We keep getting asked for a wall-mounted grounding busbar for telecom and data rooms, one per room. The fitter bonds every rack to it, plus the backbone conductor back to the building ground. I need you to design ours. Figure on 10,000 a year. It's a mid-priced trade item, so cost matters, but it can't feel flimsy. We're a press shop with a small moulding room. There's money for one mould, and assembly is by hand at one bench.

It has to take at least six racks and the backbone. All of them use two-hole lugs with 1/4 in bolts on 5/8 in centres. Rack lugs are up to 20 mm wide and the backbone lug up to 24 mm. The backbone can be 3/0 AWG, and the bar must never be the weak link in a fault. It carries no steady current. TIA-607 applies, so the bar itself is at least 1/4 in thick and 2 in wide. It must be insulated from the wall to the 600 V class, and any plastic must be V-0. Rooms are indoors and dry.

It goes up on 3/8 in wall anchors, which the fitter must be able to tighten from the front with the bar in place. Lugs get added later, so leave 75 mm behind the bar for a hand and a spanner. Keep the whole thing within 300 mm long, 150 mm high and 120 mm off the wall, and under 1.6 kg so one person can hold it up while marking out. People yank on cables: a 450 N pull along the wall on any lug mustn't bend or crack anything.

## Design

**What the bar has to survive**

Two cases size the product.

- **Fault current.** A 3/0 AWG conductor has 85 mm² of copper. The bar's narrowest section must be clearly larger.
- **A cable pull of 450 N along the wall.** The worst place is the lug nearest a support, because that support then takes most of it.

The 75 mm of hand room and the 120 mm depth limit set the height of the stack between them.

**How to hold a bar off a wall**

| Choice | Option | Result |
|---|---|---|
| Supports | One post in the middle | A pull 76.2 mm off centre gives 450 × 0.0762 = 34 N·m. Friction on one post's end holds about 10.5 kN × 0.15 × 9 mm = 14 N·m, so the bar turns. |
| | **Two posts, 241.3 mm apart** | The bar cannot turn. |
| Wall side | Insulators straight on the wall | They would have to be 75 mm tall, and their fixings are hidden behind them. |
| | One long hat section under both posts | Keeping 75 mm of hand room above its top takes 75 mm insulators, which raises the pull's moment at their feet from 21 to 30 N·m. |
| | **A separate hat bracket under each post** | The space between the posts is open right to the wall. |
| Through the insulator | One long stud | Joins bar to wall electrically. |
| | **Two blind threaded inserts** | Solid resin remains between them. |

The stack is a 38.1 mm bracket plus a 50.8 mm insulator, which puts the back of the bar 88.9 mm from the wall. With bar, washer and bolt head the depth is 103.6 mm.

**Seven seats in 279 mm of copper**

The bar is half-hard C11000 copper, 279.4 × 50.8 × 6.35 mm. Aluminium is cheaper, but its oxide film spoils a bolted contact and it corrodes against copper lugs. Thickness and width sit at the standard's minimum. The next stock thickness, 9.5 mm, adds about 0.38 kg and takes the unit past 1.6 kg.

Fourteen 7.1 mm holes make seven seats, six for racks and one for the backbone. The pitch of 25.4 mm lets a 24 mm backbone lug sit beside a 20 mm rack lug. Through a pair of holes the copper measures (50.8 − 2 × 7.14) × 6.35 = 232 mm², or 2.7 times the backbone.

The bar's length comes from the hand room. Every seat is at least 44.5 mm from a post's axis, and the insulator's band reaches 27.4 mm, so the space behind even a 24 mm lug is open to the wall. A 254 mm bar could hold eight seats, but the holes of its end seats would be 20.6 mm from the post axis, with the band 15 to 16 mm behind the bar. A socket or wide flat washer would not fit there. Leaving those seats out would give six, one short. The longer bar adds about 0.07 kg of copper to every unit.

**The insulator and its inserts**

Each insert is 21 mm long, so two need 42 mm. The 50.8 mm insulator leaves 8.8 mm of solid resin between them. A 38.1 mm insulator could not hold both. The wide band in the middle brings the surface path from bar to bracket to about 64 mm, and its octagon takes a spanner while the bolts are tightened.

The resin is a glass-filled polyester moulding compound (BMC) of V-0 grade, which the program enters as melamine. It is hard, resists tracking and does not soften when hot. A thermoplastic could creep and loosen the joint wherever an insert's face lies slightly below the resin. The price is a brittle resin that shrinks onto the brass as it cures. I have not worked out the hoop stress round the inserts, and this is the main risk in the design. It has to be worked out for the chosen compound before the mould is cut.

**The 450 N pull, followed to the wall**

- **Share of the nearer post:** 450 × (76.2 + 120.65) / 241.3 = 367 N.
- **Moment at the insulator's bracket end:** 367 N × 57.2 mm = 21 N·m, from the front of the bar.
- **Resin there, counting the insert as a hole:** 21 N·m / 1,580 mm³ = 13 MPa.
- **Bolt preload at 20 N·m:** 20 / (0.2 × 0.0095) = 10.5 kN. The joint starts to open at about 29 N·m, even if only the insert's face bears.
- **Bracket's pad:** half of that moment goes to each side, 10.5 N·m. At the post's edge, on 64 mm³, that is 164 MPa, against about 205 MPa yield for annealed 304. Through the bolt hole only 47 mm³ is left: about 225 MPa if the clamped post did not stiffen the pad there. The brackets are therefore of quarter-hard 304, which yields at about 515 MPa. It springs back more, and the hat tool is cut to allow for that.

**Feet the fitter can reach**

The anchor holes are 107.95 mm apart, so each centre lies 28.6 mm outside the bar's edge and a socket goes straight in from the front. The holes are 11.1 mm for 3/8 in anchors. The lower bolt's head ends 26.6 mm from the wall.

**Pieces, materials and processes**

| Piece | Per unit | Material | Process | What it asks of the shape |
|---|---|---|---|---|
| Busbar | 1 | Copper | Flat of finished width, pierced, cropped, tumbled | Holes wider than the thickness; 8.7 mm webs between rows |
| Bracket | 2 | Stainless 304, quarter-hard | Flat of finished width, cropped, formed in one hat tool; anchor holes pierced after forming; tumbled and passivated | 4 mm inside radii; holes well away from bends |
| Insulator | 2 | Polyester BMC, V-0 | Moulded round two inserts, tumbled | Draft both ways from one sharp rim; large blends |
| Insert | 4 | Brass C360 | Turned from bar, tumbled | Closed back; flat face for the mould pin |
| Hex bolt, 3/8-16 × 3/4 in | 4 | 18-8 stainless | Bought | One length everywhere |
| Split lock washer, 3/8 in | 4 | 18-8 stainless | Bought | Flat seats |

Both posts use the same insulator, so one mould serves, and it fits either way up. At 10,000 units a year, press tools for bar and bracket are spread over enough pieces to make sense, and buying flat at finished width avoids trimming edges.

One bolt length suits both joints. It enters 10.3 mm through the bar and 13.5 mm through the bracket. The insert's full thread is 14.5 mm deep, so the longer reach stops 1 mm short.

**Putting it together**

1. Screw two inserts onto the mould's pins and mould the insulator round them.
2. Put a washer and bolt through each bracket from the wall side, hold the octagon and tighten.
3. Stand both posts in a fixture with their feet in one plane.
4. Lay the bar on, fit the upper washers and bolts, and tighten.
5. Test the insulation from the bar to each bracket.

To change a bar, the fitter removes the lugs and two bolts and lifts it straight off. The bolts are not captive.

**Check against the brief**

| Target | Verdict |
|---|---|
| Six racks and a backbone | Met: seven seats, none spare |
| Lugs 20 mm wide, backbone 24 mm | Met at every seat. A 24 mm lug in an end seat clears the post's washer by 23.8 mm |
| Bar at least 1/4 × 2 in | Met at nominal size with nothing spare; the flat must be ordered with no minus tolerance |
| Never the weak link for 3/0 AWG | Met: 232 mm² against 85 mm² |
| 75 mm behind the bar | Met at all seven seats: 88.9 mm |
| 300 × 150 × 120 mm | Met: 296 × 133 × 104 mm, with the length taken over the insulators' corners |
| Under 1.6 kg | Met: about 1.5 kg, of which bar 0.76, brackets 0.36, insulators 0.20, inserts and fasteners 0.16 |
| Anchors tightened from the front | Met |
| 450 N on any lug | To be tested. The bracket's pad stays below yield, at about 225 of 515 MPa; the resin's 13 MPa adds to its shrinkage stress |
| 600 V class | To be tested with lug bolts in the end seats, whose nuts stay at least 11 mm from the insulator's band |
| V-0 plastic | Open until a grade is named: its UL 94 rating must be V-0 at 6 mm or thinner, the wall round the inserts |
| Rest of TIA-607 | Open: it calls for a listed busbar, so a recognised laboratory has to list this one |
| One mould, hand assembly | Met |
| Not flimsy | Not shown: 6.35 mm copper on 3.2 mm steel, to be judged by hand on a sample |
| Mid price | Not costed: materials, bought parts and tools need pricing at 10,000 a year, and the press shop must name a target |

Sample insulators need heat cycling and a pull test before release. If they crack at the inserts, the answer is a compound that shrinks less. The bare copper will tarnish, so each seat must be cleaned before its lug goes on.

design.py (build123d, millimetres) builds the pieces and their assembly, and ends with product, the parts list, where each made piece names the folder of its shop programs. Its other words: joins: how the copies of a body hold; order: each copy with the way it comes from, and how far; stands: false if it is held, hung or bolted down; mounted: what a wall, door or bench holds; carries: the load of its use; yearly: how many are made in a year; spec: the ratings, loads, sizes and flows of such a product; tools: tool points with their payload.

FILE: design.py
"""Wall-mounted copper grounding busbar on two standoff insulators. The wall is z = 0."""
from math import radians, tan

from build123d import *

INCH = 25.4

# Busbar: half-hard C11000 flat, with seats for two-hole lugs, 1/4 in bolts on 5/8 in centres (TIA-607)
BAR_L, BAR_W, BAR_T, BAR_EDGE_R = 11 * INCH, 2 * INCH, INCH / 4, 0.4
LUG_HOLE_D, LUG_SEATS = 9 / 32 * INCH, 7
LUG_PITCH, LUG_ROWS = INCH, 5 / 8 * INCH
POST_SPAN = 9.5 * INCH  # keeps the insulators out of the hand room behind the end seats
BOLT_HOLE_D = 13 / 32 * INCH  # in bar and brackets

# Bracket: a hat section of quarter-hard 304 strip, with two feet for 3/8 in wall anchors
BRACKET_L, BRACKET_W, BRACKET_H, BRACKET_T = 5.25 * INCH, 1.5 * INCH, 1.5 * INCH, INCH / 8
PAD_L, BEND_R = 2.75 * INCH, 4  # over the risers; inside the bends
ANCHOR_D, ANCHOR_SPAN = 7 / 16 * INCH, 4.25 * INCH

# Insulator: an octagonal spanner band between two tapered posts. Its origin is its middle.
INSULATOR_H, BAND_AF = 2 * INCH, 2 * INCH
BAND_Z, BAND_H, BAND_DRAFT, BAND_CORNER_R = -9, 19, 1, 1.5  # the mould parts at the band's sharp rim, at BAND_Z
RIM_D, RIM_BEVEL = 49, 35
POST_ROOT_D, POST_BLEND_R = 28, 9.5
POST_END_D, POST_EDGE_R = 26, 1

# Thread of bolts and inserts: 3/8-16 UNC (ASME B1.1)
THREAD_D, THREAD_PITCH = 3 / 8 * INCH, INCH / 16

# Insert: round and closed at the back. A diamond knurl takes the torque, and a flange inside the band the pull.
INSERT_D, INSERT_L = 14, 21
KNURL_FROM, KNURL_TO, KNURL_DEPTH = 3, 15, 0.3  # drawn plain like the threads
FLANGE_D, FLANGE_H, FLANGE_CHAMFER = 11 / 16 * INCH, 4, 0.4
THREAD_L, TAP_LEAD, MOUTH_D = 14.5, 2.5, 10.5  # full thread, then the lead of a bottoming tap
DRILL_D, DRILL_L = 5 / 16 * INCH, 19.5  # flat-bottomed

# Hex bolts (ASME B18.2.1) and split lock washers (ASME B18.21.1)
HEAD_AF, HEAD_H, HEAD_CHAMFER = 9 / 16 * INCH, 15 / 64 * INCH, 30
DISH_D, DISH_DEPTH = 11.5, 0.3
BOLT_L, TIP_CHAMFER = 3 / 4 * INCH, 0.8  # one length for bar and brackets
WASHER_ID, WASHER_OD, WASHER_T = 0.385 * INCH, 0.68 * INCH, 0.094 * INCH
SPLIT_W, SPLIT_SLANT = 0.5, 30

BAR_Z, PAD_Z = BRACKET_H + INSULATOR_H, BRACKET_H - BRACKET_T
POSTS = [(-POST_SPAN / 2, 0), (POST_SPAN / 2, 0)]
LUG_HOLES = GridLocations(LUG_PITCH, LUG_ROWS, LUG_SEATS, 2)
END_Z, TAP_L = INSULATOR_H / 2, THREAD_L + TAP_LEAD
INSERT_SEATS = [Location((0, 0, -END_Z)), Location((0, 0, END_Z), (180, 0, 0))]
ON_FLOOR = (Align.CENTER, Align.CENTER, Align.MIN)


def make_busbar():
    with BuildPart() as bar:
        Box(BAR_L, BAR_W, BAR_T, align=ON_FLOOR)
        fillet(bar.edges().filter_by(Axis.X), BAR_EDGE_R)
        with LUG_HOLES:
            Hole(LUG_HOLE_D / 2)
        with Locations(*POSTS):
            Hole(BOLT_HOLE_D / 2)
    return bar.part


def hat(length, width):
    """The bracket's bent strip."""
    riser_y, foot_z, pad_z = (PAD_L - BRACKET_T) / 2, BRACKET_T / 2, BRACKET_H - BRACKET_T / 2
    near_leg = [(-length / 2, foot_z), (-riser_y, foot_z), (-riser_y, pad_z)]
    far_leg = [(-y, z) for y, z in reversed(near_leg)]
    with BuildPart() as strip:
        with BuildSketch(Plane.YZ):
            with BuildLine():
                FilletPolyline(*near_leg, *far_leg, radius=BEND_R + BRACKET_T / 2)
            trace(line_width=BRACKET_T)
        extrude(amount=width / 2, both=True)
    return strip.part


def make_bracket():
    with BuildPart() as bracket:
        add(hat(BRACKET_L, BRACKET_W))
        Hole(BOLT_HOLE_D / 2)
        with GridLocations(0, ANCHOR_SPAN, 1, 2):
            Hole(ANCHOR_D / 2)
    return bracket.part


def insert_body():
    """The insert's outside, mouth on z = 0."""
    with BuildPart() as body:
        with Locations((0, 0, INSERT_L - FLANGE_H)):
            Cylinder(FLANGE_D / 2, FLANGE_H, align=ON_FLOOR)
        chamfer(body.edges().filter_by(GeomType.CIRCLE), FLANGE_CHAMFER)
        Cylinder(INSERT_D / 2, INSERT_L, align=ON_FLOOR)
    return body.part


def make_insert():
    with BuildPart() as insert:
        add(insert_body())
        with BuildSketch(Plane.XZ):  # chamfered mouth, thread and blind tap hole
            Polygon((0, 0), (MOUTH_D / 2, 0), (THREAD_D / 2, (MOUTH_D - THREAD_D) / 2), (THREAD_D / 2, TAP_L),
                    (DRILL_D / 2, TAP_L), (DRILL_D / 2, DRILL_L), (0, DRILL_L), align=None)
        revolve(axis=Axis.Z, mode=Mode.SUBTRACT)
    return insert.part


def rim_bevel(diameter, z, angle):
    """The cone that takes the corners off a polygon, outward from a circle on its top face."""
    radius = diameter / 2
    with BuildPart() as ring:
        with BuildSketch(Plane.XZ):
            Polygon((radius, z), (diameter, z - radius * tan(radians(angle))), (diameter, z), align=None)
        revolve(axis=Axis.Z)
    return ring.part


def insulator_body():
    """The insulator's outside."""
    band_top = BAND_Z + BAND_H
    with BuildPart() as body:
        with BuildSketch(Plane.XY.offset(BAND_Z)):
            RegularPolygon(BAND_AF / 2, 8, major_radius=False, rotation=180 / 8)
        extrude(amount=BAND_H, taper=BAND_DRAFT)
        fillet(body.edges().filter_by(Plane.XY, reverse=True), BAND_CORNER_R)
        add(rim_bevel(RIM_D, band_top, RIM_BEVEL), mode=Mode.SUBTRACT)
        with Locations((0, 0, -END_Z)):
            Cone(POST_END_D / 2, POST_ROOT_D / 2, END_Z + BAND_Z, align=ON_FLOOR)
        with Locations((0, 0, band_top)):
            Cone(POST_ROOT_D / 2, POST_END_D / 2, END_Z - band_top, align=ON_FLOOR)
        for diameter, radius in (POST_ROOT_D, POST_BLEND_R), (POST_END_D, POST_EDGE_R):
            circles = body.edges().filter_by(GeomType.CIRCLE)
            fillet([edge for edge in circles if abs(2 * edge.radius - diameter) < 0.01], radius)
    return body.part


def make_insulator():
    with BuildPart() as insulator:
        add(insulator_body())
        with Locations(*INSERT_SEATS):
            add(insert_body(), mode=Mode.SUBTRACT)
    return insulator.part


def make_bolt():
    with BuildPart() as bolt:
        with BuildSketch():
            RegularPolygon(HEAD_AF / 2, 6, major_radius=False)
        extrude(amount=HEAD_H)
        add(rim_bevel(HEAD_AF, HEAD_H, HEAD_CHAMFER), mode=Mode.SUBTRACT)
        with Locations((0, 0, HEAD_H)):
            Hole(DISH_D / 2, DISH_DEPTH)
        with BuildSketch():
            Circle(THREAD_D / 2)
        extrude(amount=-BOLT_L)
        chamfer(bolt.edges().sort_by(Axis.Z)[0], TIP_CHAMFER)
    return bolt.part


def make_lock_washer():
    """Pressed flat, as under a tight bolt."""
    with BuildPart() as washer:
        Cylinder(WASHER_OD / 2, WASHER_T, align=ON_FLOOR)
        Hole(WASHER_ID / 2)
        with Locations(Location((0, WASHER_OD / 2, WASHER_T / 2), (0, SPLIT_SLANT, 0))):
            Box(SPLIT_W, WASHER_ID, 2 * WASHER_T, mode=Mode.SUBTRACT)
    return washer.part


if __name__ == "__main__":
    busbar, bracket, insulator, insert = make_busbar(), make_bracket(), make_insulator(), make_insert()
    bolt, washer = make_bolt(), make_lock_washer()
    left, right = posts = [Pos(*post) for post in POSTS]
    # An insulator goes either way up; it and the bolts stand as their threads left them.
    on_pad = Pos(Z=BRACKET_H + END_Z)
    insulators = [left * on_pad * Rot(Z=13) * Rot(X=180), right * on_pad * Rot(Z=2)]
    on_bar, under_pad, on_washer = Pos(Z=BAR_Z + BAR_T), Pos(Z=PAD_Z) * Rot(X=180), Pos(Z=WASHER_T)
    assembly = Compound(children=[
        Pos(Z=BAR_Z) * busbar,  # Busbar-1
        *[post * bracket for post in posts],  # Bracket
        *[place * insulator for place in insulators],  # Insulator
        *[place * seat * insert for place in insulators for seat in INSERT_SEATS],  # Insert
        *[post * on_bar * washer for post in posts],  # Lock washer
        left * on_bar * on_washer * Rot(Z=-7) * bolt,  # Bar bolt-1
        right * on_bar * on_washer * Rot(Z=20) * bolt,  # Bar bolt-2
        *[post * under_pad * washer for post in posts],  # Lock washer
        *[post * under_pad * on_washer * bolt for post in posts],  # Bracket bolt
    ])

UP, DOWN = [0, 0, 1], [0, 0, -1]
STAINLESS = {"material": "stainless steel 304", "finish": "stainless steel"}


def thread(male, end):
    return [{"male": male, "d": THREAD_D, "pitch": THREAD_PITCH, "from": [0, 0, 0], "to": [0, 0, end]}]


BOLT = {"bought": "hex bolt 3/8-16 UNC x 3/4 in, 18-8 stainless", **STAINLESS, "threads": thread(True, -BOLT_L)}


def post_group(n):
    return {"group": f"post {n}", "steps": [
        {"put": [f"Insert-{2 * n - 1}", f"Insert-{2 * n}"]},
        {"put": [f"Insulator-{n}"], "from": UP, "travel": 60},  # moulded round them, not slid on
        {"put": [f"Bracket-{n}"], "from": DOWN, "travel": 30},
        {"put": [f"Lock washer-{n + 2}"], "from": DOWN, "travel": 40},
        {"put": [f"Bracket bolt-{n}"], "from": DOWN, "travel": 50}]}


product = {
    "name": "Copper grounding busbar with insulators",
    "yearly": 10000,
    "pieces": {
        "Busbar": {"folder": "busbar", "material": "copper", "finish": "copper"},
        "Bracket": {"folder": "bracket", **STAINLESS},
        "Insulator": {"folder": "insulator", "material": "melamine", "finish": "#dc1428 plastic"},
        "Insert": {"folder": "insert", "material": "brass C360", "finish": "brass", "threads": thread(False, THREAD_L)},
        "Bar bolt": BOLT,
        "Bracket bolt": BOLT,
        "Lock washer": {"bought": "split spring lock washer 3/8 in, 18-8 stainless", **STAINLESS},
    },
    "joins": [["Insulator-1", "Insert-1", "overmould"], ["Insulator-1", "Insert-2", "overmould"],
              ["Insulator-2", "Insert-3", "overmould"], ["Insulator-2", "Insert-4", "overmould"]],
    "order": [
        post_group(1), {"put": ["@post 1"]},
        post_group(2), {"put": ["@post 2"], "from": UP, "travel": 30},
        {"put": ["Busbar-1"], "from": UP, "travel": 30},
        {"put": ["Lock washer-1", "Lock washer-2"], "from": UP, "travel": 20},
        {"put": ["Bar bolt-1", "Bar bolt-2"], "from": UP, "travel": 30},
    ],
    "stands": False,
    "mounted": ["Bracket-1", "Bracket-2"],
    "carries": [{"on": ["Busbar-1"], "newtons": 450, "way": [0, -1, 0]}],  # a hard pull on a bonding conductor
    "spec": {
        "size": [None, BRACKET_L, BAR_Z + BAR_T + WASHER_T + HEAD_H],
        "grams": 1440,
        "volts": 600,  # the insulators' rating; the bar has no supply
        "live": {"Busbar-1": 0},  # bare, at earth potential
        # It carries faults only, no steady current: this load takes over 15 minutes to warm it by 30 K
        "amps": {"Busbar-1": 800},
        # Pairs of holes: seven for lugs on the bar, one for anchors on each bracket
        "mates": [["Busbar-1", f"holes {LUG_ROWS:g}"], ["Bracket-1", f"holes {ANCHOR_SPAN:g}"]],
        # The lugs come off first, and the bolts are not captive
        "swap": {"pull": UP, "grip": "Busbar-1", "tools": True, "undo": ["Bar bolt-1", "Bar bolt-2"]},
    },
}
